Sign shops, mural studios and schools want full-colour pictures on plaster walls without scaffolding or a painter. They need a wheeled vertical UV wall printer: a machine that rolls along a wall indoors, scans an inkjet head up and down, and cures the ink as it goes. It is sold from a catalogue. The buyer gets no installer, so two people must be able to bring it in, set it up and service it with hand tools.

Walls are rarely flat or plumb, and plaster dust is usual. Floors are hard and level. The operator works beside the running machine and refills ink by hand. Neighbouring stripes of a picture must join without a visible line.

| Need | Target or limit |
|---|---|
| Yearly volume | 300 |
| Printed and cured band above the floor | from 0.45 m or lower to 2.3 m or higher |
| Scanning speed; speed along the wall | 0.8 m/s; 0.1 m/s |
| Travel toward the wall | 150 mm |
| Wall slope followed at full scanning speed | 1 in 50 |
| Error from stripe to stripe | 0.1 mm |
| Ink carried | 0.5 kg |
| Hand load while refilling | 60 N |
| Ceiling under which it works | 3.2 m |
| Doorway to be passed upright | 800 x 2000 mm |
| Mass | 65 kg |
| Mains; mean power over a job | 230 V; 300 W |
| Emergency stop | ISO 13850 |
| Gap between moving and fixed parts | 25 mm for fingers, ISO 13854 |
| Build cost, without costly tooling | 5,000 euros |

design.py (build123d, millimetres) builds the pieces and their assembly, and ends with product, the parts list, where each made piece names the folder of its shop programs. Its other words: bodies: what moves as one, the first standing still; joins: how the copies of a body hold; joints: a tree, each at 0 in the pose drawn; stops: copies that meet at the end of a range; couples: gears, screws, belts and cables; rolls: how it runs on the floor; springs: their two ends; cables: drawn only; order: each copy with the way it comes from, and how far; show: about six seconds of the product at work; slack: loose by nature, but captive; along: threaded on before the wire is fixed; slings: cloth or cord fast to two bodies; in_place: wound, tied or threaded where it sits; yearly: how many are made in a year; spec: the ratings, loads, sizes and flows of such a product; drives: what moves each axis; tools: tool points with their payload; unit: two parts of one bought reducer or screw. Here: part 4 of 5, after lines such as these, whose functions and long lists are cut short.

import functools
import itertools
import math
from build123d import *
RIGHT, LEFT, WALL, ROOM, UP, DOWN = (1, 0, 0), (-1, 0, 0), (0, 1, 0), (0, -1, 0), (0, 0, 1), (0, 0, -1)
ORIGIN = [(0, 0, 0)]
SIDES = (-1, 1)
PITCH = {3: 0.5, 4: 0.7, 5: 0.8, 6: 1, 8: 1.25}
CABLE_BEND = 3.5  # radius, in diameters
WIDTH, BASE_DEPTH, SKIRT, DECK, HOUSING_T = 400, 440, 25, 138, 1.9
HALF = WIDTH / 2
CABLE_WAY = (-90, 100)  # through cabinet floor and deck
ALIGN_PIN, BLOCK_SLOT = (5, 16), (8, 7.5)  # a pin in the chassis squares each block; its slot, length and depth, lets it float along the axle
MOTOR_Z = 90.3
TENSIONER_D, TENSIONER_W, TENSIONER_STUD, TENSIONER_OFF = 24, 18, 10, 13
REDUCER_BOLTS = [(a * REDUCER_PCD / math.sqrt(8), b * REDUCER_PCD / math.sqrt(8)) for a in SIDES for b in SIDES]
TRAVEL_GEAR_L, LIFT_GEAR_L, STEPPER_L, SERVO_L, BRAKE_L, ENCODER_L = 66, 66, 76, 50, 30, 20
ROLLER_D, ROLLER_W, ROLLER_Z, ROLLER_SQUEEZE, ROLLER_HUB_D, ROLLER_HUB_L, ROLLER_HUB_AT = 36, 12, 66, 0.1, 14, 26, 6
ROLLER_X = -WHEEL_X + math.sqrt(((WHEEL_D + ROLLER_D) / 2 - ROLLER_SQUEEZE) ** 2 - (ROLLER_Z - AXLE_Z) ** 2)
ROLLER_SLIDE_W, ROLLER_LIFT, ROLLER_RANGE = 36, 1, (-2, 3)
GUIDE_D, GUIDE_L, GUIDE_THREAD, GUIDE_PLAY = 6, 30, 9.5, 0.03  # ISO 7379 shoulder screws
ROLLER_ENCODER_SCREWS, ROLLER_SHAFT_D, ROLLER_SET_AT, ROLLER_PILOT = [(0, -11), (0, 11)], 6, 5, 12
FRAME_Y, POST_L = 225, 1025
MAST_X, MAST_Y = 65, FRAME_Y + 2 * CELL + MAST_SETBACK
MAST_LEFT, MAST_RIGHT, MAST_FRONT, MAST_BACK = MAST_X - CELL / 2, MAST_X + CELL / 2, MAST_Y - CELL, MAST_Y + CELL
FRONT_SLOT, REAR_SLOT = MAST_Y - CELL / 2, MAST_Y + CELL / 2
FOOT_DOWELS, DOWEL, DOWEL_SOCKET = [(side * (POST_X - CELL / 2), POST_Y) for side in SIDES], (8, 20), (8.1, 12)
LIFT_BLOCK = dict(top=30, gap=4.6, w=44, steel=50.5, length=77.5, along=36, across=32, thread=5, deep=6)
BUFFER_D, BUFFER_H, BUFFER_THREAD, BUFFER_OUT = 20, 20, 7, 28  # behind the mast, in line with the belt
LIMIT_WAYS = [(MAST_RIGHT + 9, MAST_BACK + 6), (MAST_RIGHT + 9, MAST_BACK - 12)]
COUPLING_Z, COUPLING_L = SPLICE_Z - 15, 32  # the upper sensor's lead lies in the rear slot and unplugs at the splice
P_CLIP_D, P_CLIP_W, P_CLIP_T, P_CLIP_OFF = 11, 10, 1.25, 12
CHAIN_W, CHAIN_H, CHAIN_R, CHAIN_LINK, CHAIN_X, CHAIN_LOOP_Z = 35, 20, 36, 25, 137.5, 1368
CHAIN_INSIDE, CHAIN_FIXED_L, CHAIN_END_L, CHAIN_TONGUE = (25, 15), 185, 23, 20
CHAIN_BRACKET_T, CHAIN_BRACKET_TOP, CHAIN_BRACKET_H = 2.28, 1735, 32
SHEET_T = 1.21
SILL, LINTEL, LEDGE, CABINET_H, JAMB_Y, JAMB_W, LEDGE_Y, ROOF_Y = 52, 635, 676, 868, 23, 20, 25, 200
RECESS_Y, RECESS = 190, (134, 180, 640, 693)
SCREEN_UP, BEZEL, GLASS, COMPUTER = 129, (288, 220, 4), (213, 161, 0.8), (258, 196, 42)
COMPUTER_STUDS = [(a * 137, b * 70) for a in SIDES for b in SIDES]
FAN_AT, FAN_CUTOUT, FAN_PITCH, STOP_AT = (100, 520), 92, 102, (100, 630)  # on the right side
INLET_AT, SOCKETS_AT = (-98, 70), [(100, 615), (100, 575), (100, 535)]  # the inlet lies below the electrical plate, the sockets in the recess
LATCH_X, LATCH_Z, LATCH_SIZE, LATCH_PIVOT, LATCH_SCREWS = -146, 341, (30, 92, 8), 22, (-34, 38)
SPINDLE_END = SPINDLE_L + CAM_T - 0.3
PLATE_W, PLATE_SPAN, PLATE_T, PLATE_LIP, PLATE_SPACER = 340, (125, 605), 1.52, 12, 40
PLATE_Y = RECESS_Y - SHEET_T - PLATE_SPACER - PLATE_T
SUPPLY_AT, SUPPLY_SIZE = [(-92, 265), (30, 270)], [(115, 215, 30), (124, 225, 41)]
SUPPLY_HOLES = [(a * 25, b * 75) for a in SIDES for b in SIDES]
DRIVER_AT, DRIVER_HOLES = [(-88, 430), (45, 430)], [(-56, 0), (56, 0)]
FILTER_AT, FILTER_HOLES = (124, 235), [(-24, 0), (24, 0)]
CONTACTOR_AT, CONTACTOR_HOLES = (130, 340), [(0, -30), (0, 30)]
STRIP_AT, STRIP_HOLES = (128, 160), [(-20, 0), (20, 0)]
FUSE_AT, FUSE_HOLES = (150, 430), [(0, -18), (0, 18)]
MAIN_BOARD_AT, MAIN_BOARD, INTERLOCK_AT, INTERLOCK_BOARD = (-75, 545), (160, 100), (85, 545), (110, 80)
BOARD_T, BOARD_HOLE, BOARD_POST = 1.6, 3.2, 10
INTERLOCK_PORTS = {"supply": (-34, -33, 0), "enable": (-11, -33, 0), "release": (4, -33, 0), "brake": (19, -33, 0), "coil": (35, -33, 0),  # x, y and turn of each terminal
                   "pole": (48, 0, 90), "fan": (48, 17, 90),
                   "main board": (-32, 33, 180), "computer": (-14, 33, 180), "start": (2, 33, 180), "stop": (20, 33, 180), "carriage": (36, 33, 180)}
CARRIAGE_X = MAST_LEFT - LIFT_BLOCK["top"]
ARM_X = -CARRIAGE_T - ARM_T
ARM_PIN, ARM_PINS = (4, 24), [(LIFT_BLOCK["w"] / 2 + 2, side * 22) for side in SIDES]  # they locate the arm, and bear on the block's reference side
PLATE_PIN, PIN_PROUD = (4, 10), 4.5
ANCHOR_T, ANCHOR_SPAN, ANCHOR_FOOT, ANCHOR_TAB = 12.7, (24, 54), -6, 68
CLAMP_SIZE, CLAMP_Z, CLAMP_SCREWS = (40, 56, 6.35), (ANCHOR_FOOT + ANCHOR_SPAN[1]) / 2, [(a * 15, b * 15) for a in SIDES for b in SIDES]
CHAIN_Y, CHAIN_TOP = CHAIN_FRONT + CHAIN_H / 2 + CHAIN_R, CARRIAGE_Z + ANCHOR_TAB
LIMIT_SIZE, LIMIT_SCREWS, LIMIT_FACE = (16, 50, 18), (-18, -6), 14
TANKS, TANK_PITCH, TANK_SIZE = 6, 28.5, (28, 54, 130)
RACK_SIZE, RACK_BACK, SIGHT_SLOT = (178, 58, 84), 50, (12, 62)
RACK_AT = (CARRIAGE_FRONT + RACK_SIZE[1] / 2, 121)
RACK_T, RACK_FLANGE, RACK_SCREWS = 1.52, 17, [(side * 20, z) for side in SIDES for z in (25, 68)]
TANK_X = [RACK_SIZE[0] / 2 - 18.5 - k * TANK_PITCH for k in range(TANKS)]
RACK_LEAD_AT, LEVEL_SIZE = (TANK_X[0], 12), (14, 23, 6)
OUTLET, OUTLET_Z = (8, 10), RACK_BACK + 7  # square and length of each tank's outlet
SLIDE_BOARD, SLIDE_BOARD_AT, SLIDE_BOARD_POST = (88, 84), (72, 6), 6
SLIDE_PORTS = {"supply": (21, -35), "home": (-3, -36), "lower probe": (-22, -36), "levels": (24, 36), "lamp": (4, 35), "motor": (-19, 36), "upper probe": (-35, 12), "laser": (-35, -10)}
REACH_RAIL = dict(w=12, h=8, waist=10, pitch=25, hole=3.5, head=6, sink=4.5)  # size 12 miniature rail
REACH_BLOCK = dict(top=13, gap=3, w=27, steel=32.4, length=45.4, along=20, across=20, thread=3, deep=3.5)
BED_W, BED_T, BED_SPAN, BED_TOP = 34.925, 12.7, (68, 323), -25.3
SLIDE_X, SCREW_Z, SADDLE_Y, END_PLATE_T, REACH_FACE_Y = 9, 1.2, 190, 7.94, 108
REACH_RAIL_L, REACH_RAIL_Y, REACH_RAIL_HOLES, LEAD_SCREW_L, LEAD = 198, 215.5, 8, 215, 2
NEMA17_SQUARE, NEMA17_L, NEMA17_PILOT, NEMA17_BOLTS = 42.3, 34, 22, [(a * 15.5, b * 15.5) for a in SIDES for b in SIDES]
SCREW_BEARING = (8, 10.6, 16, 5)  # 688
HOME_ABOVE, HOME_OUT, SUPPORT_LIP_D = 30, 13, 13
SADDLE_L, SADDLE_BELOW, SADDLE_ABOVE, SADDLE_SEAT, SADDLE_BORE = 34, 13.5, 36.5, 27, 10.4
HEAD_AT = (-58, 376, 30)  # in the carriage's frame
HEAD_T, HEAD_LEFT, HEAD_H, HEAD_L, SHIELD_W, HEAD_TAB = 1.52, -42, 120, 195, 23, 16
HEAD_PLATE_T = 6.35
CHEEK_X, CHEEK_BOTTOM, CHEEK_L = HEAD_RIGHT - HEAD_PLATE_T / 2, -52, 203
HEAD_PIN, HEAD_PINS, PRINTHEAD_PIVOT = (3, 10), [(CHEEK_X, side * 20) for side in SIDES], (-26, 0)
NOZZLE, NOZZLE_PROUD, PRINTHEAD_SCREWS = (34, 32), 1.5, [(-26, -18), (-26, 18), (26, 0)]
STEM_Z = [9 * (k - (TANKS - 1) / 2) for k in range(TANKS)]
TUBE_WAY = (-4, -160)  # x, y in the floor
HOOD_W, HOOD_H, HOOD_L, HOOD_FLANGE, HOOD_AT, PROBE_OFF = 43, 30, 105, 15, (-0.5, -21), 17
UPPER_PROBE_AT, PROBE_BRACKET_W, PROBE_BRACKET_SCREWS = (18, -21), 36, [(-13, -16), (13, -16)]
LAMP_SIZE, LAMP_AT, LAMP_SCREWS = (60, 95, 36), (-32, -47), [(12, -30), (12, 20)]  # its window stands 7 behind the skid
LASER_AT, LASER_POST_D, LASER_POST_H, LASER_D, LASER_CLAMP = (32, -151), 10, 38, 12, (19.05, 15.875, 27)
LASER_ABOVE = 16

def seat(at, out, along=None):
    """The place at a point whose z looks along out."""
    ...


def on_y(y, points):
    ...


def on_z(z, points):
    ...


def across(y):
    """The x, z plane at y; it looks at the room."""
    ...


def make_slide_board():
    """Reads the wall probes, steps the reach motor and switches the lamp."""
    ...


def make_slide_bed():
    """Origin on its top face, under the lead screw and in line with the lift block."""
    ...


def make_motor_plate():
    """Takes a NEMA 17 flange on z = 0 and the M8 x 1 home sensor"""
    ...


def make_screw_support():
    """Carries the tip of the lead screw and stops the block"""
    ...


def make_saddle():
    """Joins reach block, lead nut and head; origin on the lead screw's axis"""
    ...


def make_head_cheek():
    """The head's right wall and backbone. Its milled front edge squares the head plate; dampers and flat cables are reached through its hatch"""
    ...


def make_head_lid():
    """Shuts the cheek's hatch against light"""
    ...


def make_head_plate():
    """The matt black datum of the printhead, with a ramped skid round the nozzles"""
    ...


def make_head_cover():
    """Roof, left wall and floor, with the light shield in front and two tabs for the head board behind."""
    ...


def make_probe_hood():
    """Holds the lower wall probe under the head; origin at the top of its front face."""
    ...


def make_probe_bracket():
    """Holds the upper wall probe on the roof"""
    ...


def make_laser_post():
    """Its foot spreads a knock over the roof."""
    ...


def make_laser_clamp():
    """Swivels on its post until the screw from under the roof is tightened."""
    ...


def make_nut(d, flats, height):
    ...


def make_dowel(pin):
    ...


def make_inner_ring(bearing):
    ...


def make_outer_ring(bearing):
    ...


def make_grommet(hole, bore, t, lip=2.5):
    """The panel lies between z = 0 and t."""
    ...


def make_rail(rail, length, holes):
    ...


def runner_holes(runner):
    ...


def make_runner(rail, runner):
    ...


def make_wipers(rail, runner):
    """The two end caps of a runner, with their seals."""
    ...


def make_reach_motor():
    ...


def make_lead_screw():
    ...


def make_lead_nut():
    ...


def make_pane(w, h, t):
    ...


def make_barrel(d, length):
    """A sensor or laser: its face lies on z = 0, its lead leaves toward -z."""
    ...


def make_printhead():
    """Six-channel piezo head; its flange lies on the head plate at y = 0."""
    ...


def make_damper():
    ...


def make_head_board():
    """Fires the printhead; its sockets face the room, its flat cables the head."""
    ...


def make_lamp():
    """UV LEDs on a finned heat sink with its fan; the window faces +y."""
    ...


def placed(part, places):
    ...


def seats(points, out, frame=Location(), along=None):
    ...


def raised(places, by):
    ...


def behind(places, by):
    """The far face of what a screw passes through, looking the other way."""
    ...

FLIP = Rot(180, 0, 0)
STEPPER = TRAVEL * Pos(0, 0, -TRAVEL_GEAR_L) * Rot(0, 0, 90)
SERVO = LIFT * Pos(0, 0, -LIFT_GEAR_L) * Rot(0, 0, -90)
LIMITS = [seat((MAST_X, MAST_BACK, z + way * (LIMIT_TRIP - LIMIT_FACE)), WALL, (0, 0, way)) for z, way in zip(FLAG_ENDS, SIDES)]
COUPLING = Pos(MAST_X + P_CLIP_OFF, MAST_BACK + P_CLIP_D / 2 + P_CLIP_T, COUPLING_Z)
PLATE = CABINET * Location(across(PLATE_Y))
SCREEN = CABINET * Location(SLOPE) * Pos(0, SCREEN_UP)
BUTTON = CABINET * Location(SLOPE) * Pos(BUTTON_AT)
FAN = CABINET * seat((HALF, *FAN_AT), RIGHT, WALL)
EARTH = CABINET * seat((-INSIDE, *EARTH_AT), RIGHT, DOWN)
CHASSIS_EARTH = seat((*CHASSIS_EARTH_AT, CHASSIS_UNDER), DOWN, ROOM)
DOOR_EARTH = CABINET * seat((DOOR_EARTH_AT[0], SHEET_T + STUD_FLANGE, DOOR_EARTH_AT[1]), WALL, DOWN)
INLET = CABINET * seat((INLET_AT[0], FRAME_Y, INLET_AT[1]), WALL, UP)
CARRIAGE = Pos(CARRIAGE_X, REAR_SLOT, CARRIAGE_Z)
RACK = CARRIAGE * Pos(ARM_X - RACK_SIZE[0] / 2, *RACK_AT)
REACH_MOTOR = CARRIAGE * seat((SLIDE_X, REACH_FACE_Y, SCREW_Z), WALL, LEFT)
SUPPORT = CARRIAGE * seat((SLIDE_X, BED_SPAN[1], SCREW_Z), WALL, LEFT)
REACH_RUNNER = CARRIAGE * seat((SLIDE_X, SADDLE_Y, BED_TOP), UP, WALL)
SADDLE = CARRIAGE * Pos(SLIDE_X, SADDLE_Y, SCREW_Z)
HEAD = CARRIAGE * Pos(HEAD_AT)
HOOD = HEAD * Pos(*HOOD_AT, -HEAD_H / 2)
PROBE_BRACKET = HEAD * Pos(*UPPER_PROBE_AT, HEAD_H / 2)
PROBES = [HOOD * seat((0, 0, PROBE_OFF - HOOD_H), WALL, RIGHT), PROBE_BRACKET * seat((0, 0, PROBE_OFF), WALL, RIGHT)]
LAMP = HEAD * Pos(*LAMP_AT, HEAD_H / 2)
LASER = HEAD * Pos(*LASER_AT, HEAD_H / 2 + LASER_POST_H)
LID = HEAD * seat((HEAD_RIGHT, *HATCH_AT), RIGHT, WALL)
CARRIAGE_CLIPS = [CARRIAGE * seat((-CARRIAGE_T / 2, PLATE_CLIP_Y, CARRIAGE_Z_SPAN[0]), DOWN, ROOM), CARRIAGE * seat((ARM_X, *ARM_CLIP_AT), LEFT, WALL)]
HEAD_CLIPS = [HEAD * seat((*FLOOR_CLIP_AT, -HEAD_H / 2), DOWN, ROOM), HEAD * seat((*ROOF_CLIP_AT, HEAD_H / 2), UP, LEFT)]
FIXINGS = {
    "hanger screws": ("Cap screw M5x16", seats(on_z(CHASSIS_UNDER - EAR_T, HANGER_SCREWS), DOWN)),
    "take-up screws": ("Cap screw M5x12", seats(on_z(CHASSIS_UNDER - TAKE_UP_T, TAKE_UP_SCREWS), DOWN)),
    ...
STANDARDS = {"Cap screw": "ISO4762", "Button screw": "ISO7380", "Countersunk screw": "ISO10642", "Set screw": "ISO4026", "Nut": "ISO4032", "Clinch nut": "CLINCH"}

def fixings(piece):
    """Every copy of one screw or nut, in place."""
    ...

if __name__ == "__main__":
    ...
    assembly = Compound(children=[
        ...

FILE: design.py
        CARRIAGE * seat((ARM_X - SLIDE_BOARD_POST, *SLIDE_BOARD_AT), LEFT, ROOM) * make_slide_board(),  # Slide board-1
        CARRIAGE * Pos(SLIDE_X, 0, BED_TOP) * make_slide_bed(),  # Slide bed-1
        CARRIAGE * seat((SLIDE_X, REACH_RAIL_Y, BED_TOP), UP, WALL) * make_rail(REACH_RAIL, REACH_RAIL_L, REACH_RAIL_HOLES),  # Reach rail-1
        REACH_MOTOR * Rot(0, 180, 0) * make_motor_plate(),  # Motor plate-1
        REACH_MOTOR * make_reach_motor(),  # Reach motor-1
        REACH_MOTOR * make_lead_screw(),  # Lead screw-1
        REACH_MOTOR * Pos(0, HOME_ABOVE, HOME_OUT) * make_barrel(8, 30),  # Home sensor-1
        REACH_MOTOR * Pos(0, HOME_ABOVE, END_PLATE_T) * make_nut(8, 13, 4),  # Home sensor nut-1
        SUPPORT * make_screw_support(),  # Screw support-1
        SUPPORT * FLIP * make_outer_ring(SCREW_BEARING),  # Screw bearing outer ring-1
        SUPPORT * FLIP * make_inner_ring(SCREW_BEARING),  # Screw bearing inner ring-1
        REACH_RUNNER * make_runner(REACH_RAIL, REACH_BLOCK),  # Reach block-1
        REACH_RUNNER * make_wipers(REACH_RAIL, REACH_BLOCK),  # Reach block end caps-1
        SADDLE * make_saddle(),  # Saddle-1
        SADDLE * seat((0, SADDLE_L / 2, 0), WALL, UP) * make_lead_nut(),  # Lead nut-1
        HEAD * Pos(CHEEK_X, 0) * make_head_cheek(),  # Head cheek-1
        HEAD * make_head_plate(),  # Head plate-1
        *placed(make_dowel(HEAD_PIN), seats(on_y(-PIN_PROUD, HEAD_PINS) + on_y(-3, [PRINTHEAD_PIVOT]), WALL, HEAD)),  # Head pin
        LID * make_head_lid(),  # Head lid-1
        HEAD * make_head_cover(),  # Head cover-1
        HEAD * make_printhead(),  # Printhead-1
        HEAD * Location(across(HEAD_PLATE_T + NOZZLE_PROUD)) * make_pane(NOZZLE[0] - 4, NOZZLE[1] - 4, 0.5),  # Nozzle plate-1
        *placed(make_damper(), [HEAD * Pos(0, -28, z) for z in STEM_Z]),  # Ink damper
        HEAD * Location(across(-HEAD_L)) * make_head_board(),  # Head board-1
        HEAD * Pos(*TUBE_WAY, -HEAD_H / 2) * make_grommet(20, 15, HEAD_T),  # Tube grommet-1
        HOOD * make_probe_hood(),  # Probe hood-1
        PROBE_BRACKET * make_probe_bracket(),  # Probe bracket-1
        *placed(make_barrel(18, 52), raised(PROBES, 6)),  # Wall probe
        *placed(make_nut(18, 24, 4), PROBES + behind(PROBES, HEAD_T)),  # Probe nut
        LAMP * make_lamp(),  # UV lamp-1
        LAMP * seat((0, LAMP_SIZE[1] / 2, LAMP_SIZE[2] / 2), WALL, RIGHT) * make_pane(LAMP_SIZE[0] - 4, 22, 1),  # Lamp window-1
        LASER * Pos(0, 0, -LASER_POST_H) * make_laser_post(),  # Laser post-1
        LASER * make_laser_clamp(),  # Laser clamp-1
        LASER * seat((0, 10, LASER_ABOVE), WALL) * make_barrel(LASER_D, 35),  # Cross laser-1
        *fixings("Button screw M3x6"),  # Button screw M3x6
        *fixings("Button screw M3x8"),  # Button screw M3x8
        *fixings("Button screw M3x10"),  # Button screw M3x10
        *fixings("Button screw M3x12"),  # Button screw M3x12
        *fixings("Button screw M3x25"),  # Button screw M3x25
        *fixings("Button screw M4x5"),  # Button screw M4x5
        *fixings("Button screw M4x6"),  # Button screw M4x6
        *fixings("Button screw M4x8"),  # Button screw M4x8
        *fixings("Button screw M4x10"),  # Button screw M4x10
        *fixings("Button screw M4x12"),  # Button screw M4x12
        *fixings("Button screw M4x20"),  # Button screw M4x20
        *fixings("Button screw M5x16"),  # Button screw M5x16
        *fixings("Button screw M5x20"),  # Button screw M5x20
        *fixings("Button screw M6x8"),  # Button screw M6x8
        *fixings("Button screw M6x10"),  # Button screw M6x10
        *fixings("Button screw M6x14"),  # Button screw M6x14
        *fixings("Cap screw M3x10"),  # Cap screw M3x10
        *fixings("Cap screw M3x30"),  # Cap screw M3x30
        *fixings("Cap screw M4x30"),  # Cap screw M4x30
        *fixings("Cap screw M4x45"),  # Cap screw M4x45
        *fixings("Cap screw M5x12"),  # Cap screw M5x12
        *fixings("Cap screw M5x16"),  # Cap screw M5x16
        *fixings("Cap screw M5x20"),  # Cap screw M5x20
        *fixings("Cap screw M5x30"),  # Cap screw M5x30
        *fixings("Cap screw M6x12"),  # Cap screw M6x12
        *fixings("Cap screw M6x16"),  # Cap screw M6x16
        *fixings("Cap screw M8x30"),  # Cap screw M8x30
        *fixings("Clinch nut M3"),  # Clinch nut M3
        *fixings("Clinch nut M4"),  # Clinch nut M4
        *fixings("Countersunk screw M3x12"),  # Countersunk screw M3x12
        *fixings("Countersunk screw M4x25"),  # Countersunk screw M4x25
        *fixings("Countersunk screw M5x20"),  # Countersunk screw M5x20
        *fixings("Nut M3"),  # Nut M3
        *fixings("Nut M4"),  # Nut M4
        *fixings("Nut M5"),  # Nut M5
        *fixings("Set screw M4x4"),  # Set screw M4x4
        *fixings("Slot nut M4"),  # Slot nut M4
        *fixings("Slot nut M5"),  # Slot nut M5
        *fixings("Slot nut M6"),  # Slot nut M6
    ])


# The product's lists


def each(piece, *numbers):
    return [f"{piece}-{n}" for n in numbers]


def first(*pieces):
    return [f"{piece}-1" for piece in pieces]


def named(*jobs):
    """The copies that do these fixing jobs."""
    names = []
    for job in jobs:
        piece = FIXINGS[job][0]
        owners = [other for other, (name, places) in FIXINGS.items() if name == piece for _ in places]
        names += [f"{piece}-{n}" for n, owner in enumerate(owners, 1) if owner == job]
    return names


def way_of(place):
    return tuple(round(v, 4) + 0 for v in Plane(place).z_dir)


def put(names, way=None, travel=60):
    step = {"put": [names] if isinstance(names, str) else names}
    return {**step, "from": way, "travel": travel} if way else step


def led(names, *path):
    return {**put(names), "path": path}


def fit(*jobs, travel=60, then=None):
    """Steps that bring these screws or nuts in along their own axes."""
    ways = {}
    for name, at in zip(named(*jobs), [at for job in jobs for at in FIXINGS[job][1]]):
        ways.setdefault(way_of(at), []).append(name)
    return [led(names, tuple(Vector(way) * travel), *then) if then else put(names, way, travel) for way, names in ways.items()]


def by_the_fan(names, places):
    """Steps that bring small parts to the inside of the shut door."""
    lifts = [Vector(way_of(at)) * 15 for at in places]
    return [led(name, tuple(lift), (-20 * (at.position.X > HALF - JAMB_W), 2, 0), (0, 63 - at.position.Y, 0), (0, 0, (FAN.position - at.position - lift).Z), (WIDTH, 0, 0))
            for name, at, lift in zip(names, places, lifts)]


def group(name, *steps):
    return {"group": name, "steps": steps}


def threads(points, way, d, depth, male=False, pitch=None):
    return [{"male": male, "d": d, "pitch": pitch or PITCH[d], "from": at, "to": tuple(Vector(at) + Vector(way) * depth)} for at in points]


def made(material, finish, *pieces):
    return {piece: {"folder": piece.lower().replace(" ", "_"), "material": material, "finish": finish} for piece in pieces}


def bought(name, material, finish, grams, thread=None, **more):
    return {"bought": name, "material": material, "finish": finish, "grams": grams, **({"threads": thread} if thread else {}), **more}


def hinge(name, on, at, **more):
    return {"name": name, "type": "hinge", "on": on, "moves": name, "at": tuple(at.position), "axis": way_of(at), **more}


def axle_steps(k, side):
    """One axle with its pulley, bearings and blocks."""
    front, rear, away = 2 * k - 1, 2 * k, (0, 2 * k - 3, 0)
    return group(f"{side} axle", put(f"Axle-{k}"), put(f"Pulley key-{k}", DOWN), put(f"Axle pulley-{k}", away, 300), *fit(f"{side} pulley screws"),
                 put([f"Axle bearing inner ring-{front}", f"Axle bearing outer ring-{front}"], ROOM, 80), put(f"Bearing block-{front}", ROOM, 80),
                 put([f"Axle bearing inner ring-{rear}", f"Axle bearing outer ring-{rear}"], WALL, 80), put(f"Bearing block-{rear}", WALL, 80))


# Wiring


def course(body, frame, start, *moves):
    """The corners of a cable on one body; each move names the coordinates that change."""
    points = [dict(zip("xyz", start))]
    for move in moves:
        points.append({**points[-1], **move})
    return [(body, (frame * Pos(*point.values())).position) for point in points]


def cable(d, finish, *courses):
    """Corners are bent round; between two bodies the cable hangs free."""
    through = []
    for body, stretch in itertools.groupby([corner for points in courses for corner in points], lambda corner: corner[0]):
        points = [point for _, point in stretch]
        ways = [(b - a).normalized() for a, b in zip(points, points[1:])]
        stations = [(points[0], ways[0])]
        for point, arrive, leave in zip(points[1:], ways, ways[1:]):
            back = CABLE_BEND * d * math.tan(math.radians(arrive.get_angle(leave)) / 2)
            stations += [(point - arrive * back, arrive), (point + leave * back, leave)] if back > 0.1 else []
        through += [[body, [round(v, 2) for v in point], [round(v, 3) for v in way]] for point, way in stations + [(points[-1], ways[-1])]]
    return {"d": d, "finish": finish, "through": through}


def supply_terminal(supply, k):
    x, y = SUPPLY_AT[supply]
    return x + 9.5 * k, y - SUPPLY_SIZE[supply][1] / 2 + 3, 13


def driver_plug(driver, k):
    x, y = DRIVER_AT[driver]
    return x + 19 * k, y - 32, 21


def main_board_plug(k, edge):
    x, y = MAIN_BOARD_AT
    return (x + 26 * k, y - 42, 22) if edge < 0 else (x + 40 * k, y + 40, 23.5)


def interlock_terminal(name):
    x, y, turn = INTERLOCK_PORTS[name]
    return tuple((Pos(INTERLOCK_AT) * Location((x, y), turn) * Pos(0, -5, BOARD_POST + 3)).position)


def contactor_pole(k, side):
    return CONTACTOR_AT[0] + 10 * k - 15, CONTACTOR_AT[1] + side * 18, 38


def over(point):
    return to(x=point[0], y=point[1])


def into_the_base(column, row, z):
    """Through the floor, and past the left belt's tensioner."""
    x = CABLE_WAY[0] + 8.5 * column
    return through_floor(column, row) + on_frame((x, CABLE_WAY[1] + 8.5 * row, z), to(y=150), to(x=x - 32, y=200), to(y=260))


def eye(clip, frame):
    """The middle of a cable clip's loop, in a body's frame."""
    return (frame.inverse() * clip * Pos(P_CLIP_OFF, 0, P_CLIP_D / 2 + P_CLIP_T)).position


def through_floor(column, row):
    """From the cabinet down into the base, side by side in the grommet."""
    return on_frame((CABLE_WAY[0] + 8.5 * column, CABLE_WAY[1] + 8.5 * row, DECK + 40))


def from_slide_board(name, out, *moves):
    """From an upright plug of the slide board."""
    u, v = SLIDE_PORTS[name]
    return on_carriage((ARM_X - SLIDE_BOARD_POST - BOARD_T - 1, SLIDE_BOARD_AT[0] - u, SLIDE_BOARD_AT[1] + v), to(x=out), *moves)


def up_the_mast(k):
    """From a round plug up beside the mast, through the chain, under the flag's arch and down behind the carriage plate."""
    (x, z), lane = SOCKETS_AT[k], CHAIN_X + 7.5 * (k - 1)
    bend = [to(y=CHAIN_R * math.cos(math.radians(a)), z=CHAIN_R * math.sin(math.radians(a))) for a in (*range(198, 360, 36), 360)]
    return (on_frame((x, RECESS_Y + 38, DECK + z), to(y=250), to(x=MAST_RIGHT + 10, y=REAR_SLOT + 7 * k), to(z=CHAIN_BRACKET_TOP - 15 + 6 * k),
                     to(x=lane, y=CHAIN_Y - CHAIN_R), to(z=CHAIN_BRACKET_TOP - CHAIN_FIXED_L))
            + course("chain bend", Pos(lane, CHAIN_Y, CHAIN_LOOP_Z), (0, -CHAIN_R, 0), *bend)
            + on_carriage((lane - CARRIAGE_X, CHAIN_Y + CHAIN_R - REAR_SLOT, ANCHOR_TAB - CHAIN_END_L), to(z=ANCHOR_TAB + 6 + 6 * k), to(x=80, y=LOWER_EYES[0].Y), to(x=58, z=CLAMP_Z + 6 * (k - 1)),
                          to(x=27 - 6 * k)))


def lower_loop(k, plug):
    """From the clip under the carriage plate, in a slack loop for the whole reach, through the clip under the head to a socket of its board."""
    (a, b), step = LOWER_EYES, 5.5 * (k - 1.5)
    return (on_carriage((27 - 6 * k, a.Y, a.Z + step), to(x=-50), to(x=LOOP_X, y=110, z=-48 + step), to(y=125))
            + on_head((LOOP_X - HEAD_AT[0], b.Y - 22, b.Z + step), to(y=b.Y), to(x=b.X + 22), to(y=b.Y - 62, z=b.Z + 12 + step), to(x=-22, z=plug), to(y=-HEAD_L - 8)))


def upper_loop(name, u, v, *moves):
    """From the slide board through the clip on the arm, in a slack loop for the whole reach, to the clip on the head's roof."""
    a, b = UPPER_EYES
    return (from_slide_board(name, -52, to(y=a.Y + v, z=a.Z - 28), to(x=a.X + u, z=a.Z - 14), to(z=a.Z + 20 + u), to(x=a.X - 34 - u),
                             to(x=-70 - u, y=62 + v, z=20 - u), to(x=LOOP_X + 15 + u, y=90, z=30 + v), to(y=120))
            + on_head((b.X + u - 24, b.Y - 46, b.Z + v - 16), to(x=b.X + u, y=b.Y - 22, z=b.Z + v), to(y=b.Y + 22), *moves))


to = dict
on_frame, on_plate = functools.partial(course, "frame", Location()), functools.partial(course, "frame", PLATE)
on_carriage, on_head = functools.partial(course, "carriage", CARRIAGE), functools.partial(course, "head", HEAD)
BLACK, GREY, RED, DATA, EARTHED = "black rubber", "grey plastic", "#b02018 plastic", "#2a6fb8 plastic", "#9bb52a plastic"
SOCKET_BACK, COMPUTER_PORT = PLATE_Y - RECESS_Y + SHEET_T + 7.5, (SCREEN * Pos(0, -COMPUTER[1] / 2, -26)).position
LOWER_EYES, UPPER_EYES = [(eye(a, CARRIAGE), eye(b, HEAD)) for a, b in zip(CARRIAGE_CLIPS, HEAD_CLIPS)]
LOOP_X, IN_THE_SLOT = -145, MAST_BACK - 5.5

# Rails
#   230 V, 2.2 A: inlet with two-pole switch and 5 A fuse > filter > distribution block > both supplies; earth to cabinet, door and chassis
#   48 V, 12.5 A, drive supply: head board (0.3 A, 1 A fuse); through two poles of the contactor, lift driver (draws 4 A, 9 A at 400 N and full speed)
#     and travel driver (4 A a phase, draws 1.5 A): 5.8 A rated, 10.8 A at the peak; the sinking lift feeds this rail, and its braking resistor is set to cut in at 52 V
#   24 V, 8.8 A, control supply > interlock board: computer (1 A), main board (0.4 A) and fan (0.1 A) on a 3.15 A fuse; stop circuit (0.2 A) on a 0.5 A fuse
#   24 V through the stop relay and a third pole of the contactor: lift brake (0.3 A, 1 A fuse), slide board (4.5 A at most with lamp and reach motor, 5 A fuse)
# Loads
#   lift motor and encoder: lift driver, 4 x 1 mm2 and 6 x 0.14 through the floor; brake: interlock board, released by the lift driver, 2 x 0.5
#   travel motor and encoder: travel driver, 4 x 0.75 and 6 x 0.14 through the floor; measuring roller and both lift limits: main board
#   stop button, first contact: in series with the contactor's coil, which holds itself by its fourth pole; only the start button pulls it in again
#   stop button, second contact: drops the stop relay, the brake and the enable inputs of both drivers, even if the contactor has welded
#   main board: reads both channels, ends the job at a stop, and starts none if the switched 24 V comes back by itself; the computer runs on
#   reach motor, home sensor, white ink level, both wall probes, lamp and laser: slide board, on a serial pair from the main board
#   printhead: head board, two flat cables; start button and its lamp: interlock board
CABLES = [
    # Mains and earth
    cable(7, BLACK, on_frame((INLET * Pos(37, -13.5, 14)).position, to(z=320), to(x=-125, y=205, z=373), to(x=-170), to(x=-208, z=310), to(x=-222, y=228, z=245), to(x=-238, y=240, z=180),
                             to(x=-255, y=228, z=110), to(x=-275, y=185, z=50), to(x=-290, y=110, z=3.6), to(x=-295, y=40))),
    cable(6, BLACK, course("frame", INLET, (0, -13.5, -32), to(z=PLATE_Y - FRAME_Y - 20)), on_plate((FILTER_AT[0] - 9, INLET_AT[1], 26), to(y=175), to(y=194, z=14), to(y=FILTER_AT[1] - 31))),
    cable(5, BLACK, on_plate((FILTER_AT[0] + 9, FILTER_AT[1] + 31, 14), to(y=286), to(z=52), to(x=STRIP_AT[0] + 15, y=STRIP_AT[1] + 6), to(z=15.5))),
    *[cable(5, BLACK, on_plate((STRIP_AT[0] - 5 - 10 * k, STRIP_AT[1] - 9.5, 8), to(y=112 + 8 * k), to(x=supply_terminal(k, 3)[0], z=13)), on_plate(supply_terminal(k, 3))) for k in (0, 1)],
    cable(3, EARTHED, on_plate((STRIP_AT[0] + 25, STRIP_AT[1] - 9.5, 8), to(y=82), to(x=-185)), course("frame", EARTH, (60, 0, 2.6), to(x=18))),
    cable(3, EARTHED, on_plate((STRIP_AT[0] + 15, STRIP_AT[1] - 9.5, 8), to(y=70)), through_floor(1, 0), on_frame((CABLE_WAY[0] + 8.5, CABLE_WAY[1], 112)), course("frame", CHASSIS_EARTH, (30, 0, 2.6), to(x=18))),
    cable(3, EARTHED, on_plate((STRIP_AT[0] + 25, STRIP_AT[1] + 6, 15.5), to(z=40)), course("door", DOOR_EARTH, (30, 0, 2.6), to(x=18))),
    # 48 V
    cable(5, RED, on_plate(supply_terminal(1, -2), to(y=138), to(z=64), to(x=CONTACTOR_AT[0] - 15, y=CONTACTOR_AT[1] - 18), to(z=38))),
    *[cable(5, RED, on_plate((CONTACTOR_AT[0] - 5 - 10 * k, CONTACTOR_AT[1] + 18, 38), to(z=72 - 6 * k), to(x=driver_plug(k, 2)[0], y=driver_plug(k, 2)[1])), on_plate(driver_plug(k, 2))) for k in (0, 1)],
    cable(5, RED, on_plate(supply_terminal(1, -3), to(y=138), to(z=78), to(x=FUSE_AT[0] + 12, y=FUSE_AT[1] - 45), to(x=FUSE_AT[0], z=10), to(y=FUSE_AT[1] - 13))),
    cable(4, RED, on_plate((FUSE_AT[0], FUSE_AT[1] + 13, 10), to(y=628), to(z=-16), over(SOCKETS_AT[1]), to(z=SOCKET_BACK))),
    # 24 V and stop circuit
    cable(5, RED, on_plate(supply_terminal(0, -2), to(y=138), to(z=50), to(x=interlock_terminal("supply")[0], y=482), to(z=13)), on_plate(interlock_terminal("supply"))),
    cable(3, GREY, on_plate(interlock_terminal("coil"), to(y=450), to(x=CONTACTOR_AT[0] + 15, y=400, z=20), to(y=CONTACTOR_AT[1] + 24))),
    cable(3, GREY, on_plate(interlock_terminal("coil"), to(y=480), to(z=56), over(contactor_pole(3, 1))), on_plate(contactor_pole(3, 1))),
    cable(5, RED, on_plate(interlock_terminal("pole"), to(x=158), to(y=490, z=66), over(contactor_pole(2, 1))), on_plate(contactor_pole(2, 1))),
    *[cable(3, GREY, on_plate(interlock_terminal("enable"), to(y=488), to(z=48), over(driver_plug(k, -1.4))), on_plate(driver_plug(k, -1.4))) for k in (0, 1)],
    cable(3, GREY, on_plate(interlock_terminal("start"), to(y=604), to(y=640, z=30)), course("frame", BUTTON, (0, 0, -60), to(z=-37))),
    cable(3, GREY, on_plate(interlock_terminal("release"), to(y=488), to(z=40), to(x=driver_plug(0, 1.4)[0], y=driver_plug(0, 1.4)[1], z=42), to(z=21))),
    cable(4, RED, on_plate(interlock_terminal("main board"), to(y=600), to(z=48), to(x=main_board_plug(1, 1)[0], y=main_board_plug(1, 1)[1]), to(z=23.5))),
    cable(4, RED, on_plate(interlock_terminal("computer"), to(y=610), to(z=PLATE_Y - COMPUTER_PORT.Y), to(y=COMPUTER_PORT.Z - DECK))),
    cable(4, RED, on_plate(interlock_terminal("carriage"), to(y=SOCKETS_AT[0][1]), to(x=SOCKETS_AT[0][0], z=-18), to(z=SOCKET_BACK))),

    cable(4, GREY, on_plate(interlock_terminal("stop"), to(y=600), to(y=STOP_AT[1], z=PLATE_Y - STOP_AT[0]), to(x=HALF - 47))),
    cable(3, BLACK, on_plate(interlock_terminal("fan"), to(x=152), to(y=598, z=20), to(x=HALF - 24), to(y=FAN_AT[1] + 40))),
    # Signals
    cable(5, DATA, on_plate(main_board_plug(0, 1), to(z=PLATE_Y - COMPUTER_PORT.Y), to(y=COMPUTER_PORT.Z - DECK))),
    *[cable(4, GREY, on_plate(main_board_plug(1 + k, -1), to(z=44), to(x=driver_plug(k, -2)[0], y=driver_plug(k, -2)[1]), to(z=21))) for k in (0, 1)],
    cable(4, DATA, on_plate(main_board_plug(-1, 1), to(z=42), to(y=630), to(z=-16), to(x=SOCKETS_AT[2][0], y=SOCKETS_AT[2][1]), to(z=SOCKET_BACK))),
    cable(3, GREY, on_plate(main_board_plug(1.5, 1), to(z=36), to(y=645), to(z=-18), to(x=SOCKETS_AT[0][0] - 4, y=SOCKETS_AT[0][1] + 2), to(z=SOCKET_BACK))),
    # Into the base: lift motor, encoder and brake; travel motor and encoder; measuring roller; lower and upper limit
    *[cable(d, BLACK, on_plate(*start, to(y=110)), into_the_base(column, 1, 107), course("frame", SERVO, (0, -62, -along), to(y=-37)))
      for d, start, column, along in ((7, (driver_plug(0, 0.4), to(z=58)), 1, SERVO_L / 2), (5, (driver_plug(0, -0.4), to(z=58)), -1, SERVO_L + BRAKE_L + ENCODER_L / 2),
                                      (4, (interlock_terminal("brake"), to(y=484), to(z=78)), 0, SERVO_L + BRAKE_L / 2))],
    cable(6, BLACK, on_plate(driver_plug(1, 0.4), to(z=58), to(y=100)), through_floor(1, -1), on_frame((CABLE_WAY[0] + 8.5, CABLE_WAY[1] - 8.5, 124)), course("frame", STEPPER, (0, -80, -STEPPER_L / 2), to(y=-36))),
    cable(5, BLACK, on_plate(driver_plug(1, -0.4), to(z=58), to(y=110)), through_floor(0, -1), on_frame((CABLE_WAY[0], CABLE_WAY[1] - 8.5, MOTOR_Z)),
          course("frame", STEPPER, (0, -90, -STEPPER_L - ENCODER_L / 2), to(y=-36))),
    cable(4, GREY, on_plate(main_board_plug(-2, -1), to(z=66), to(y=110)), through_floor(-1, -1), on_frame((CABLE_WAY[0] - 8.5, CABLE_WAY[1] - 8.5, ROLLER_Z), to(x=ROLLER_X, y=48), to(y=32 - ROLLER_LIFT))),
    cable(3, GREY, on_plate(main_board_plug(0, -1), to(z=66), to(y=110)), into_the_base(0, 0, 115),
          on_frame((CABLE_WAY[0] - 32, LIMIT_WAYS[0][1], 115), over(LIMIT_WAYS[0])), course("frame", LIMITS[0], (-42, MAST_X - LIMIT_WAYS[0][0], 6), to(y=0, z=2), to(x=-LIMIT_SIZE[1] / 2))),
    cable(3, GREY, on_plate(main_board_plug(-1, -1), to(z=66), to(y=110)), into_the_base(-1, 0, 115),
          on_frame((CABLE_WAY[0] - 40.5, LIMIT_WAYS[1][1], 115), over(LIMIT_WAYS[1]), to(z=335), to(x=MAST_RIGHT + 3, y=MAST_BACK + 4, z=360), to(x=MAST_X, z=385), to(y=IN_THE_SLOT, z=410),
                   to(z=COUPLING_Z - 95), to(y=MAST_BACK + 3, z=COUPLING_Z - 70)), course("frame", COUPLING, (0, 0, -COUPLING_L - 12), to(z=-COUPLING_L))),
    cable(3, GREY, course("frame", COUPLING, (0, 0, COUPLING_L), to(z=COUPLING_L + 12)), on_frame((MAST_X, MAST_BACK + 3, COUPLING_Z + 70), to(y=IN_THE_SLOT, z=COUPLING_Z + 95)),
          course("frame", LIMITS[1], (-60, 0, IN_THE_SLOT - MAST_BACK), to(x=-36, z=2), to(x=-LIMIT_SIZE[1] / 2))),
    # The chain's two straight runs lengthen and shorten with the lift; their links are left off
    *[cable(CHAIN_H, "black plastic", course(body, Pos(x, y), (0, 0, top), to(z=top - 0.5)), course("chain bend", Pos(x, y), (0, 0, CHAIN_LOOP_Z + 0.5), to(z=CHAIN_LOOP_Z)))
      for x in (CHAIN_X + side * (CHAIN_W - CHAIN_H) / 2 for side in SIDES)
      for body, y, top in (("frame", CHAIN_Y - CHAIN_R, CHAIN_BRACKET_TOP - CHAIN_FIXED_L), ("carriage", CHAIN_Y + CHAIN_R, CHAIN_TOP - CHAIN_END_L))],
    # In the chain: switched 24 V with the serial pair, 48 V, print data
    cable(5.5, BLACK, up_the_mast(0), on_carriage((27, LOWER_EYES[0].Y, -73), to(x=-14, y=34), to(x=-42, y=40, z=-60), to(x=-29, y=SLIDE_BOARD_AT[0] - SLIDE_PORTS["supply"][0], z=SLIDE_BOARD_AT[1] - SLIDE_BOARD[1] / 2 + 2))),
    *[cable(5.5, finish, up_the_mast(k), lower_loop(k, plug)) for k, finish, plug in ((1, GREY, -12), (2, DATA, -32))],
    # From the slide board
    cable(4, BLACK, from_slide_board("motor", -42, to(z=76), to(x=SLIDE_X, y=REACH_FACE_Y - NEMA17_L + 5, z=84), to(z=SCREW_Z + NEMA17_SQUARE / 2 + 4))),
    cable(3, GREY, from_slide_board("home", -46, to(y=70, z=86), to(x=SLIDE_X, y=72), to(y=74, z=SCREW_Z + HOME_ABOVE), to(y=REACH_FACE_Y + HOME_OUT - 34))),
    cable(3, RED, from_slide_board("levels", -38, to(x=ARM_X - RACK_SIZE[0] / 2 + RACK_LEAD_AT[0], y=RACK_AT[0] + RACK_LEAD_AT[1], z=85), to(z=RACK_AT[1] - LEVEL_SIZE[2]))),
    cable(4, BLACK, upper_loop("lamp", -2.2, -2.2, to(x=-54, y=-110, z=68), to(y=LAMP_AT[1] - LAMP_SIZE[1] / 2))),
    cable(3, BLACK, upper_loop("laser", -2.2, 2.2, to(x=0, z=78), to(x=LASER_AT[0], y=LASER_AT[1] - 46), to(z=HEAD_H / 2 + LASER_POST_H + LASER_ABOVE), to(y=LASER_AT[1] - 29))),
    cable(4, BLACK, upper_loop("upper probe", 2.2, 2.2, to(x=UPPER_PROBE_AT[0], y=-110, z=HEAD_H / 2 + PROBE_OFF), to(y=UPPER_PROBE_AT[1] - 50))),
    cable(4, BLACK, upper_loop("lower probe", 2.2, -2.2, to(x=HEAD_LEFT - 8, y=-140), to(z=PROBE_OFF - HOOD_H - HEAD_H / 2), to(x=HOOD_AT[0]), to(y=HOOD_AT[1] - 50))),
    *[cable(1, "white plastic", on_head((x, 5 - HEAD_L, 0), to(y=-60), to(x=math.copysign(18, x), y=-45), to(y=-28))) for x in (-26, 24)],
    # Ink: a tube from each tank, all six in one light-proof sleeve, and on to the dampers; it is drawn through with a syringe, and the head is capped by hand
    *[cable(3, BLACK, course("carriage", RACK, (x, TANK_SIZE[1] / 2 + OUTLET[1], RACK_T + OUTLET_Z), to(y=48), to(x=-80, y=54, z=72), to(x=-86, y=64))) for x in TANK_X],
    cable(10, BLACK, course("carriage", RACK, (-86, 64, 72), to(x=-108, y=112), to(x=-100, y=132, z=25)), on_head((-88, -192, -50), to(x=-64, y=-178, z=-98), to(x=TUBE_WAY[0], y=TUBE_WAY[1]), to(z=-48))),
    *[cable(3, BLACK, on_head((*TUBE_WAY, -48), to(z=-40), to(x=0, y=-120, z=z), to(y=-80))) for z in STEM_Z],
]

BLUE, WHITE, PALE, SILVER = "#0f72c0 paint", "#e9e8e4 paint", "#d8d5cb paint", "aluminium"
TRAVEL_UNIT = "closed-loop stepper NEMA 23, 2 N m, 4 A, with 1000-line encoder and planetary reducer 60 mm, 7:1"
LIFT_UNIT = "servo motor 60 mm, 48 V 200 W, 0.64 N m, with 24 V power-off brake, 17-bit encoder and planetary reducer 60 mm, 5:1"
REACH_UNIT = "lead screw stepper motor 17 x 34, Tr8 x 2, cut to 215 long, 0.28 N m, 1.3 A"
LIFT_GUIDE = "profile rail and carriage 20, standard, matched pair 1500 + 1020 long, pinned butt joint, 17.8 kN"
REACH_GUIDE = "profile rail and carriage miniature 12, long, 198 long, 3.72 kN"
ROLLER_UNIT = "incremental rotary encoder 30 mm, shaft 6, 2500 lines, 5 to 24 V"
TENSIONER_UNIT = "smooth belt tension roller 24 x 18 on two sealed ball bearings, stud tapped M6"
CHAIN_UNIT = "cable chain 15 x 25, R36, 65 links, end links with strain-relief combs"
FAN_UNIT = "filter fan for a 92 x 92 cut-out, 24 V 2 W"
LATCH_UNIT = "flush push-button handle lock 92 x 30, with key"
TOGGLE_UNIT = "latch toggle clamp 40323 with U-bolt, 1600 N"
COMPUTER_UNIT = "fanless panel computer, 10.4 inch touch screen, 24 V 25 W"
START_UNIT = "lit push button 22 mm, momentary, blue, 24 V"
STOP_UNIT = "emergency stop operator 22 mm, 40 mm head, twist release, two positive-opening NC contacts"
HEAD_UNIT = "piezo printhead, 6 channels, 1440 dpi, 42 V"
LAMP_UNIT = "UV LED curing lamp 395 nm, 24 V 80 W, with heat sink and fan"
PINS = {"Slide": 4, "Head": 2, "Data": 8}  # no plug fits another's socket
FOUR, SIX = range(1, 5), range(1, TANKS + 1)
DOORWAY = [(0, 0, -250), (0, -250, 0)]  # from under the console out through the open front

product = {
    "name": "Wheeled vertical UV wall printer",
    "yearly": 300,
    "pieces": {
        **made("steel DC01", BLUE, "Base housing", "Cabinet floor", "Cabinet back", "Console", "Left side", "Right side", "Hand pocket"),
        **made("steel DC01", WHITE, "Door", "Chain bracket"),
        **made("galvanised steel DX51D", "zinc steel", "Electrical plate"),
        **made("mild steel S235", "zinc steel", "Splice plate", "Limit flag", "Tensioner bracket"),
        **made("steel C45", "blackened steel", "Axle"),
        **made("spring steel", "zinc steel", "Roller spring"),
        **made("stainless steel 303", "stainless steel", "Idler pin", "Idler spacer", "Idler sleeve"),
        **made("aluminium 6063-T6", SILVER, "Post", "Crossbar", "Lower mast", "Upper mast", "Mast angle"),
        **made("aluminium 6061-T6", SILVER, "Chassis", "Bearing block", "Reducer mount", "Roller slide", "Jack block", "Roller hub", "Top plate", "Idler fork", "Carriage plate",
               "Belt anchor", "Belt clamp", "Motor plate", "Screw support", "Saddle", "Head cheek", "Laser post", "Laser clamp", "Slide bed", "Buffer bracket"),
        **made("aluminium 6061-T6", PALE, "Arm"),
        **made("aluminium 6061-T6", "black paint", "Wheel centre", "Head plate"),
        **made("aluminium 6061-T6", BLUE, "Hub cap"),
        **made("aluminium 5052-H32", WHITE, "Ink rack", "Tank keeper"),
        **made("aluminium 5052-H32", PALE, "Head cover", "Head lid", "Probe hood", "Probe bracket"),
        **made("rubber NBR", "#1c4f96 rubber", "Tread"),
        **made("aluminium 6061-T6", "black anodised", "Roller tyre"),
        **made("FR4", "green plastic", "Interlock board"),
        **made("FR4", "black plastic", "Slide board"),
        **{piece: {"bought": f"{STANDARDS[piece.split(' M')[0]]} {piece.split()[-1]}"} for piece, _ in FIXINGS.values() if not piece.startswith("Slot")},
        **{f"Button screw M6x{length}": {"bought": f"ISO7380 M6x{length}", "finish": "blackened steel"} for length in (8, 10)},
        **{f"Slot nut M{d}": bought(f"slide-in nut with sprung ball for profile 30, slot 8, M{d}, steel", "mild steel", "zinc steel", 5.8, threads([(0, 0, 1.6)], DOWN, d, 5.8)) for d in (4, 5, 6)},
        **{f"{use} bearing {ring} ring": {"bought": f"BEARING {number}"} for use, number in (("Axle", 6003), ("Idler", 698), ("Screw", 688)) for ring in ("inner", "outer")},
        "Countersunk screw M5x20": {"bought": "ISO10642 M5x20", "finish": "blackened steel"},
        **{piece: {"bought": f"ISO2338 {d}x{length}"} for piece, (d, length) in (("Dowel", DOWEL), ("Aligning pin", ALIGN_PIN), ("Arm pin", ARM_PIN), ("Plate pin", PLATE_PIN), ("Head pin", HEAD_PIN))},
        "Diamond pin": bought("diamond locating pin, press-fit shank 8 x 10, head 7.97 x 10, lands 1.8, hardened", "steel", "steel", 6.5),  # its shank is ground to m6, like the dowels
        "Keeper stud": {"bought": "STUD M3x8"},
        "Shoulder screw": bought("shoulder screw 6 x 30, M5, ISO 7379, 12.9", "alloy steel 12.9", "steel", 10.4, threads(ORIGIN, DOWN, 5, GUIDE_THREAD, True)),
        "Cable clip": bought("nylon cable clip, P-shaped, 11 mm, 10 wide, M4", "PA6", "black plastic", 1),
        "E-clip": {"bought": "DIN6799 6"},
        "Hinge washer": {"bought": "NYLON M8"},
        "Cam washer": {"bought": "ISO7089 M4"},
        "Stay nut": {"bought": "ISO10511 M4"},  # backed off until the eye swivels; drawn tight
        "Board standoff": {"bought": "STANDOFF M3x10"},
        "Home sensor nut": {"bought": "ISO4035 M8x1"},
        "Pulley key": bought("round-ended shaft key 6 x 6 x 25 to DIN 6885", "steel C45", "steel", 6.7),
        "Wheel key": bought("round-ended shaft key 5 x 5 x 16 to DIN 6885", "steel C45", "steel", 2.9),
        "Axle pulley": bought("timing pulley HTD 5M, 24 teeth, 15 mm belt, bore 19.05, keyway", "aluminium 6061", SILVER, 58, threads([(12, 0, 5)], RIGHT, 4, 5)),
        "Travel pulley": bought("timing pulley HTD 5M, 20 teeth, 37 mm face, bore 14, keyway", "aluminium 6061", SILVER, 60, threads([(9, 0, 5)], RIGHT, 4, 4)),
        "Lift pulley": bought("timing pulley HTD 5M, 20 teeth, 20 mm belt, bore 14, keyway", "aluminium 6061", SILVER, 42, threads([(9, 0, 5)], RIGHT, 4, 4)),
        "Idler pulley": bought("toothed idler pulley HTD 5M, 20 teeth, 20 mm belt, bored 19 for two bearings", "aluminium 6061", SILVER, 28),
        "Travel belt": bought("timing belt round-tooth 5 mm, 15 wide, endless, 430 long, 86 teeth", "rubber", "black rubber", 25, flexible=True),
        "Lift belt": bought("timing belt round-tooth 5 mm, 20 wide, steel cords, open, 5305 long, ends butted in the clamp", "rubber", "#0d3f33 rubber", 430, flexible=True),
        "Tension stud": bought(TENSIONER_UNIT, "steel", "zinc steel", 14, threads([(0, 0, TENSIONER_OFF)], DOWN, 6, 12)),
        "Tension roller": bought(TENSIONER_UNIT, "steel", "zinc steel", 45),
        "Travel reducer": bought(TRAVEL_UNIT, "steel", "steel", 850, threads(on_z(0, REDUCER_BOLTS), DOWN, 5, 10)),
        "Travel output shaft": bought(TRAVEL_UNIT, "steel", "steel", 110),
        "Travel motor": bought(TRAVEL_UNIT, "steel", "black paint", 1050),
        "Travel encoder": bought(TRAVEL_UNIT, "PA6", "black plastic", 70),
        "Lift reducer": bought(LIFT_UNIT, "steel", "steel", 850, threads(on_z(0, REDUCER_BOLTS), DOWN, 5, 10)),
        "Lift output shaft": bought(LIFT_UNIT, "steel", "steel", 110),
        "Lift motor": bought(LIFT_UNIT, "steel", "black paint", 800),
        "Lift brake": bought(LIFT_UNIT, "steel", "dark grey paint", 400),
        "Lift encoder": bought(LIFT_UNIT, "PA6", "black plastic", 70),
        "Roller encoder": bought(ROLLER_UNIT, "aluminium", "black paint", 60, threads(on_z(0, ROLLER_ENCODER_SCREWS), DOWN, 3, 6)),
        "Roller encoder shaft": bought(ROLLER_UNIT, "stainless steel", "stainless steel", 9),
        "Gusset": bought("die-cast corner bracket 58 x 58 x 28 for profile 30", "aluminium", "#a9a69c paint", 52),
        "Lower rail": bought("profile rail 20, 1500 long, the lower of the matched pair", "bearing steel", "ground steel", 3315),
        "Upper rail": bought(LIFT_GUIDE, "bearing steel", "ground steel", 2255),
        "Lift block": bought(LIFT_GUIDE, "bearing steel", "ground steel", 280, threads(runner_holes(LIFT_BLOCK), DOWN, 5, LIFT_BLOCK["deep"])),
        "Lift block end caps": bought(LIFT_GUIDE, "PA6", "#14583c plastic", 20),
        "Buffer": bought("rubber stop buffer 20 x 20, 70 Shore A, on a steel plate tapped M6", "rubber", "black rubber", 12, threads(ORIGIN, UP, 6, BUFFER_THREAD)),
        "Limit sensor": bought("flat inductive limit sensor 50 x 16 x 18, 5 mm, 24 V, NPN NC", "ABS", "black plastic", 18),
        "Limit socket": bought("sensor cable socket M8, 3 pins, moulded on", "PVC", "black plastic", 6, threads(ORIGIN, DOWN, 8, 7, pitch=1)),
        "Limit plug": bought("sensor cable plug M8, 3 pins, moulded on", "PVC", "black plastic", 6, threads(ORIGIN, DOWN, 8, 6, True, 1)),
        "Chain fixed end": bought(CHAIN_UNIT, "PA6", "black plastic", 66),
        "Chain bend": bought(CHAIN_UNIT, "PA6", "black plastic", 42),
        "Chain moving end": bought(CHAIN_UNIT, "PA6", "black plastic", 9),
        "Hinge bush": bought("stainless spacer sleeve 8 x 4.3 x 5", "stainless steel", "stainless steel", 1.4),
        "Stay stud": bought("weld stud M4 x 8, copper-plated", "mild steel", "copper", 0.9, threads(ORIGIN, UP, 4, 7, True)),
        "Door stay": bought("wire rope lanyard 2 mm, 240 between its eyes, breaks at 2 kN", "stainless steel wire rope", "stainless steel", 8, flexible=True),
        "Door pad": bought("self-adhesive EPDM foam pad 12 x 60, 30 thick when free", "EPDM foam", "black rubber", 3),  # presses the cam against the jamb
        "Latch body": bought(LATCH_UNIT, "zinc", "chrome", 90, threads([(0, y, 0) for y in LATCH_SCREWS], UP, 4, 5.4)),
        "Latch button": bought(LATCH_UNIT, "zinc", BLUE, 3),
        "Latch handle": bought(LATCH_UNIT, "zinc", "chrome", 32, threads([(0, 0, -SPINDLE_END)], UP, 4, 11)),
        "Latch cam": bought("straight lock cam 44 x 3 mm, square 6.5", "mild steel", "zinc steel", 20),
        "Toggle latch": bought(TOGGLE_UNIT, "mild steel", "zinc steel", 45),
        "Toggle grip": bought(TOGGLE_UNIT, "PVC", "#c0281e plastic", 5),
        "Toggle catch": bought("hook plate for latch clamp 40323", "mild steel", "zinc steel", 20),
        "Panel computer": bought(COMPUTER_UNIT, "aluminium", "black paint", 2100, threads(on_z(0, COMPUTER_STUDS), DOWN, 4, 8, True)),
        "Touch screen": bought(COMPUTER_UNIT, "glass", "#b4cdf0 plastic", 70),
        "Start button": bought(START_UNIT, "stainless steel", "stainless steel", 32, threads(ORIGIN, DOWN, 22, 16, True, 1)),
        "Start button lens": bought(START_UNIT, "PC", "#6f8cff plastic", 1),
        "Start button nut": bought("panel nut M22 x 1", "brass", "nickel", 4, threads(ORIGIN, UP, 22, 3, pitch=1)),
        "Stop button": bought(STOP_UNIT, "PA6", "yellow plastic", 14, threads(ORIGIN, DOWN, 22, 13, True, 1.5)),
        "Stop button head": bought(STOP_UNIT, "PA6", "red plastic", 14),
        "Stop button ring": bought("fixing ring M22 x 1.5", "PA6", "grey plastic", 4, threads(ORIGIN, UP, 22, 6, pitch=1.5)),
        "Stop contacts": bought(STOP_UNIT, "PA6", "grey plastic", 28),
        "Fan": bought(FAN_UNIT, "PBT", "black plastic", 74),
        "Fan filter": bought(FAN_UNIT, "ABS", "black plastic", 70),
        "Earth terminal": bought("ring terminal M4, 1.5 mm2", "copper", "tin", 1),
        "Earth stud": bought("earthing weld stud M4 x 8 with 13 mm flange, copper-plated", "mild steel", "copper", 1.7, threads(ORIGIN, UP, 4, 7, True)),
        "Mains inlet": bought("IEC C14 mains inlet with two-pole switch and slow 5 A fuse, 250 V, screwed", "PA6", "black plastic", 30),
        "Mains plug": bought("mains cord 3 x 1 mm2 with angled C13 connector, 250 V 10 A", "PVC", "black plastic", 30),
        **{f"{use} socket": bought(f"circular panel socket GX16, {pins} pins, 5 A", "zinc", "nickel", 12, threads(ORIGIN, UP, 16, 11.5, True, 1)) for use, pins in PINS.items()},
        "Socket nut": bought("panel nut M16 x 1", "brass", "nickel", 1.4, threads(ORIGIN, UP, 16, 2, pitch=1)),
        **{f"{use} plug": bought(f"circular cable plug GX16, {pins} pins, with cord grip", "zinc", "nickel", 18, threads([(0, 0, 4.5)], UP, 16, 7, pitch=1)) for use, pins in PINS.items()},
        "Floor grommet": bought("rubber grommet for a 40 mm hole, 1.2 mm panel", "rubber", "black rubber", 5),
        "Deck grommet": bought("open rubber grommet 4 mm, for a 6 mm hole", "rubber", "black rubber", 0.7),
        "Blind grommet": bought("rubber grommet, blind, for a 16 mm hole, 1.2 mm panel", "rubber", "black rubber", 2),
        "Tube grommet": bought("open rubber grommet 15 mm, for a 20 mm hole", "rubber", "black rubber", 2),
        "Plate spacer": bought("brass hexagon pillar M4 x 40, tapped through", "brass", "brass", 11, threads(ORIGIN, UP, 4, PLATE_SPACER)),
        "Slide board standoff": bought("male-female hexagon standoff M3 x 6 + 4, brass", "brass", "brass", 1.3, threads(ORIGIN, DOWN, 3, 4, True) + threads([(0, 0, SLIDE_BOARD_POST)], DOWN, 3, 5)),
        "Control supply": bought("switching power supply in a vented case with terminal cover, 115 or 230 V in, 24 V 200 W out, 8.8 A", "aluminium", SILVER, 660, threads(on_z(0, SUPPLY_HOLES), UP, 4, 4)),
        "Drive supply": bought("switching power supply in a vented case with terminal cover, 115 or 230 V in, 48 V 600 W out, 12.5 A", "aluminium", SILVER, 950, threads(on_z(0, SUPPLY_HOLES), UP, 4, 4)),
        "Lift driver": bought("servo driver 48 V, 7 A, 20 A peak, step and direction, with braking resistor and brake contact", "aluminium", "black paint", 300),
        "Travel driver": bought("closed-loop stepper driver 24 to 70 V, 6 A peak", "aluminium", "black paint", 280),
        "Line filter": bought("mains filter 250 V 6 A", "steel", "nickel", 90),
        "Contactor": bought("miniature contactor, 4 poles 20 A, coil 24 V 3 W", "PA6", "grey plastic", 220),
        "Terminal strip": bought("mains distribution block, 6 ways, 450 V 32 A", "PA6", "white plastic", 22),
        "Head fuse": bought("covered fuse holder with a slow 1 A fuse 5 x 20, 125 V DC", "PA6", "black plastic", 9),
        "Main board": bought("inkjet main board with Ethernet, RS-485, two step axes and head link, 24 V 8 W", "FR4", "green plastic", 130),
        "Ink tank": bought("light-proof UV ink tank 160 ml with dip tube and magnet float", "HDPE", "black plastic", 36),
        "Level sensor": bought("reed sensor 23 x 14 x 6, self-adhesive, two leads", "ABS", "black plastic", 3),
        "Reach rail": bought(REACH_GUIDE, "bearing steel", "ground steel", 129),
        "Reach block": bought(REACH_GUIDE, "bearing steel", "ground steel", 50, threads(runner_holes(REACH_BLOCK), DOWN, 3, REACH_BLOCK["deep"])),
        "Reach block end caps": bought(REACH_GUIDE, "PA6", "#14583c plastic", 4),
        "Reach motor": bought(REACH_UNIT, "steel", "black paint", 230, threads(on_z(0, NEMA17_BOLTS), DOWN, 3, 4.8)),
        "Lead screw": bought(REACH_UNIT, "stainless steel", "stainless steel", 80),
        "Lead nut": bought(REACH_UNIT, "brass", "brass", 12),
        "Home sensor": bought("inductive home sensor M8 x 1, 4 mm on all metals, 24 V, PNP", "stainless steel", "stainless steel", 10, threads(ORIGIN, DOWN, 8, 30, True, 1)),
        "Printhead": bought(HEAD_UNIT, "PBT", "black plastic", 85),
        "Nozzle plate": bought(HEAD_UNIT, "stainless steel", "brass", 3),
        "Ink damper": bought("light-proof ink damper with filter and self-sealing pressure valve", "PP", "black plastic", 6),
        "Head board": bought("inkjet head driver board, 48 V 15 W", "FR4", "black plastic", 55),
        "Wall probe": bought("ultrasonic distance sensor M18 x 1, 20 to 150 mm, 0 to 10 V, 24 V", "brass", "nickel", 40, threads(ORIGIN, DOWN, 18, 52, True, 1)),
        "Probe nut": bought("sensor nut M18 x 1", "brass", "nickel", 8, threads(ORIGIN, UP, 18, 4, pitch=1)),
        "UV lamp": bought(LAMP_UNIT, "aluminium", "black paint", 260, threads(on_z(0, LAMP_SCREWS), UP, 4, 8)),
        "Lamp window": bought(LAMP_UNIT, "glass", "#8a5cff plastic", 3),
        "Cross laser": bought("cross-line laser module 650 nm, 12 x 35, 24 V, 1 mW", "aluminium", "black paint", 12),
    },
    "bodies": {
        "frame": ["Chassis-1"],
        "travel": [*first("Axle", "Pulley key", "Axle pulley"), *named("left wheel screws", "left pulley screws"),
                   *[name for piece in ("Axle bearing inner ring", "Wheel key", "Wheel centre", "Tread", "Hub cap") for name in each(piece, 1, 2)]],
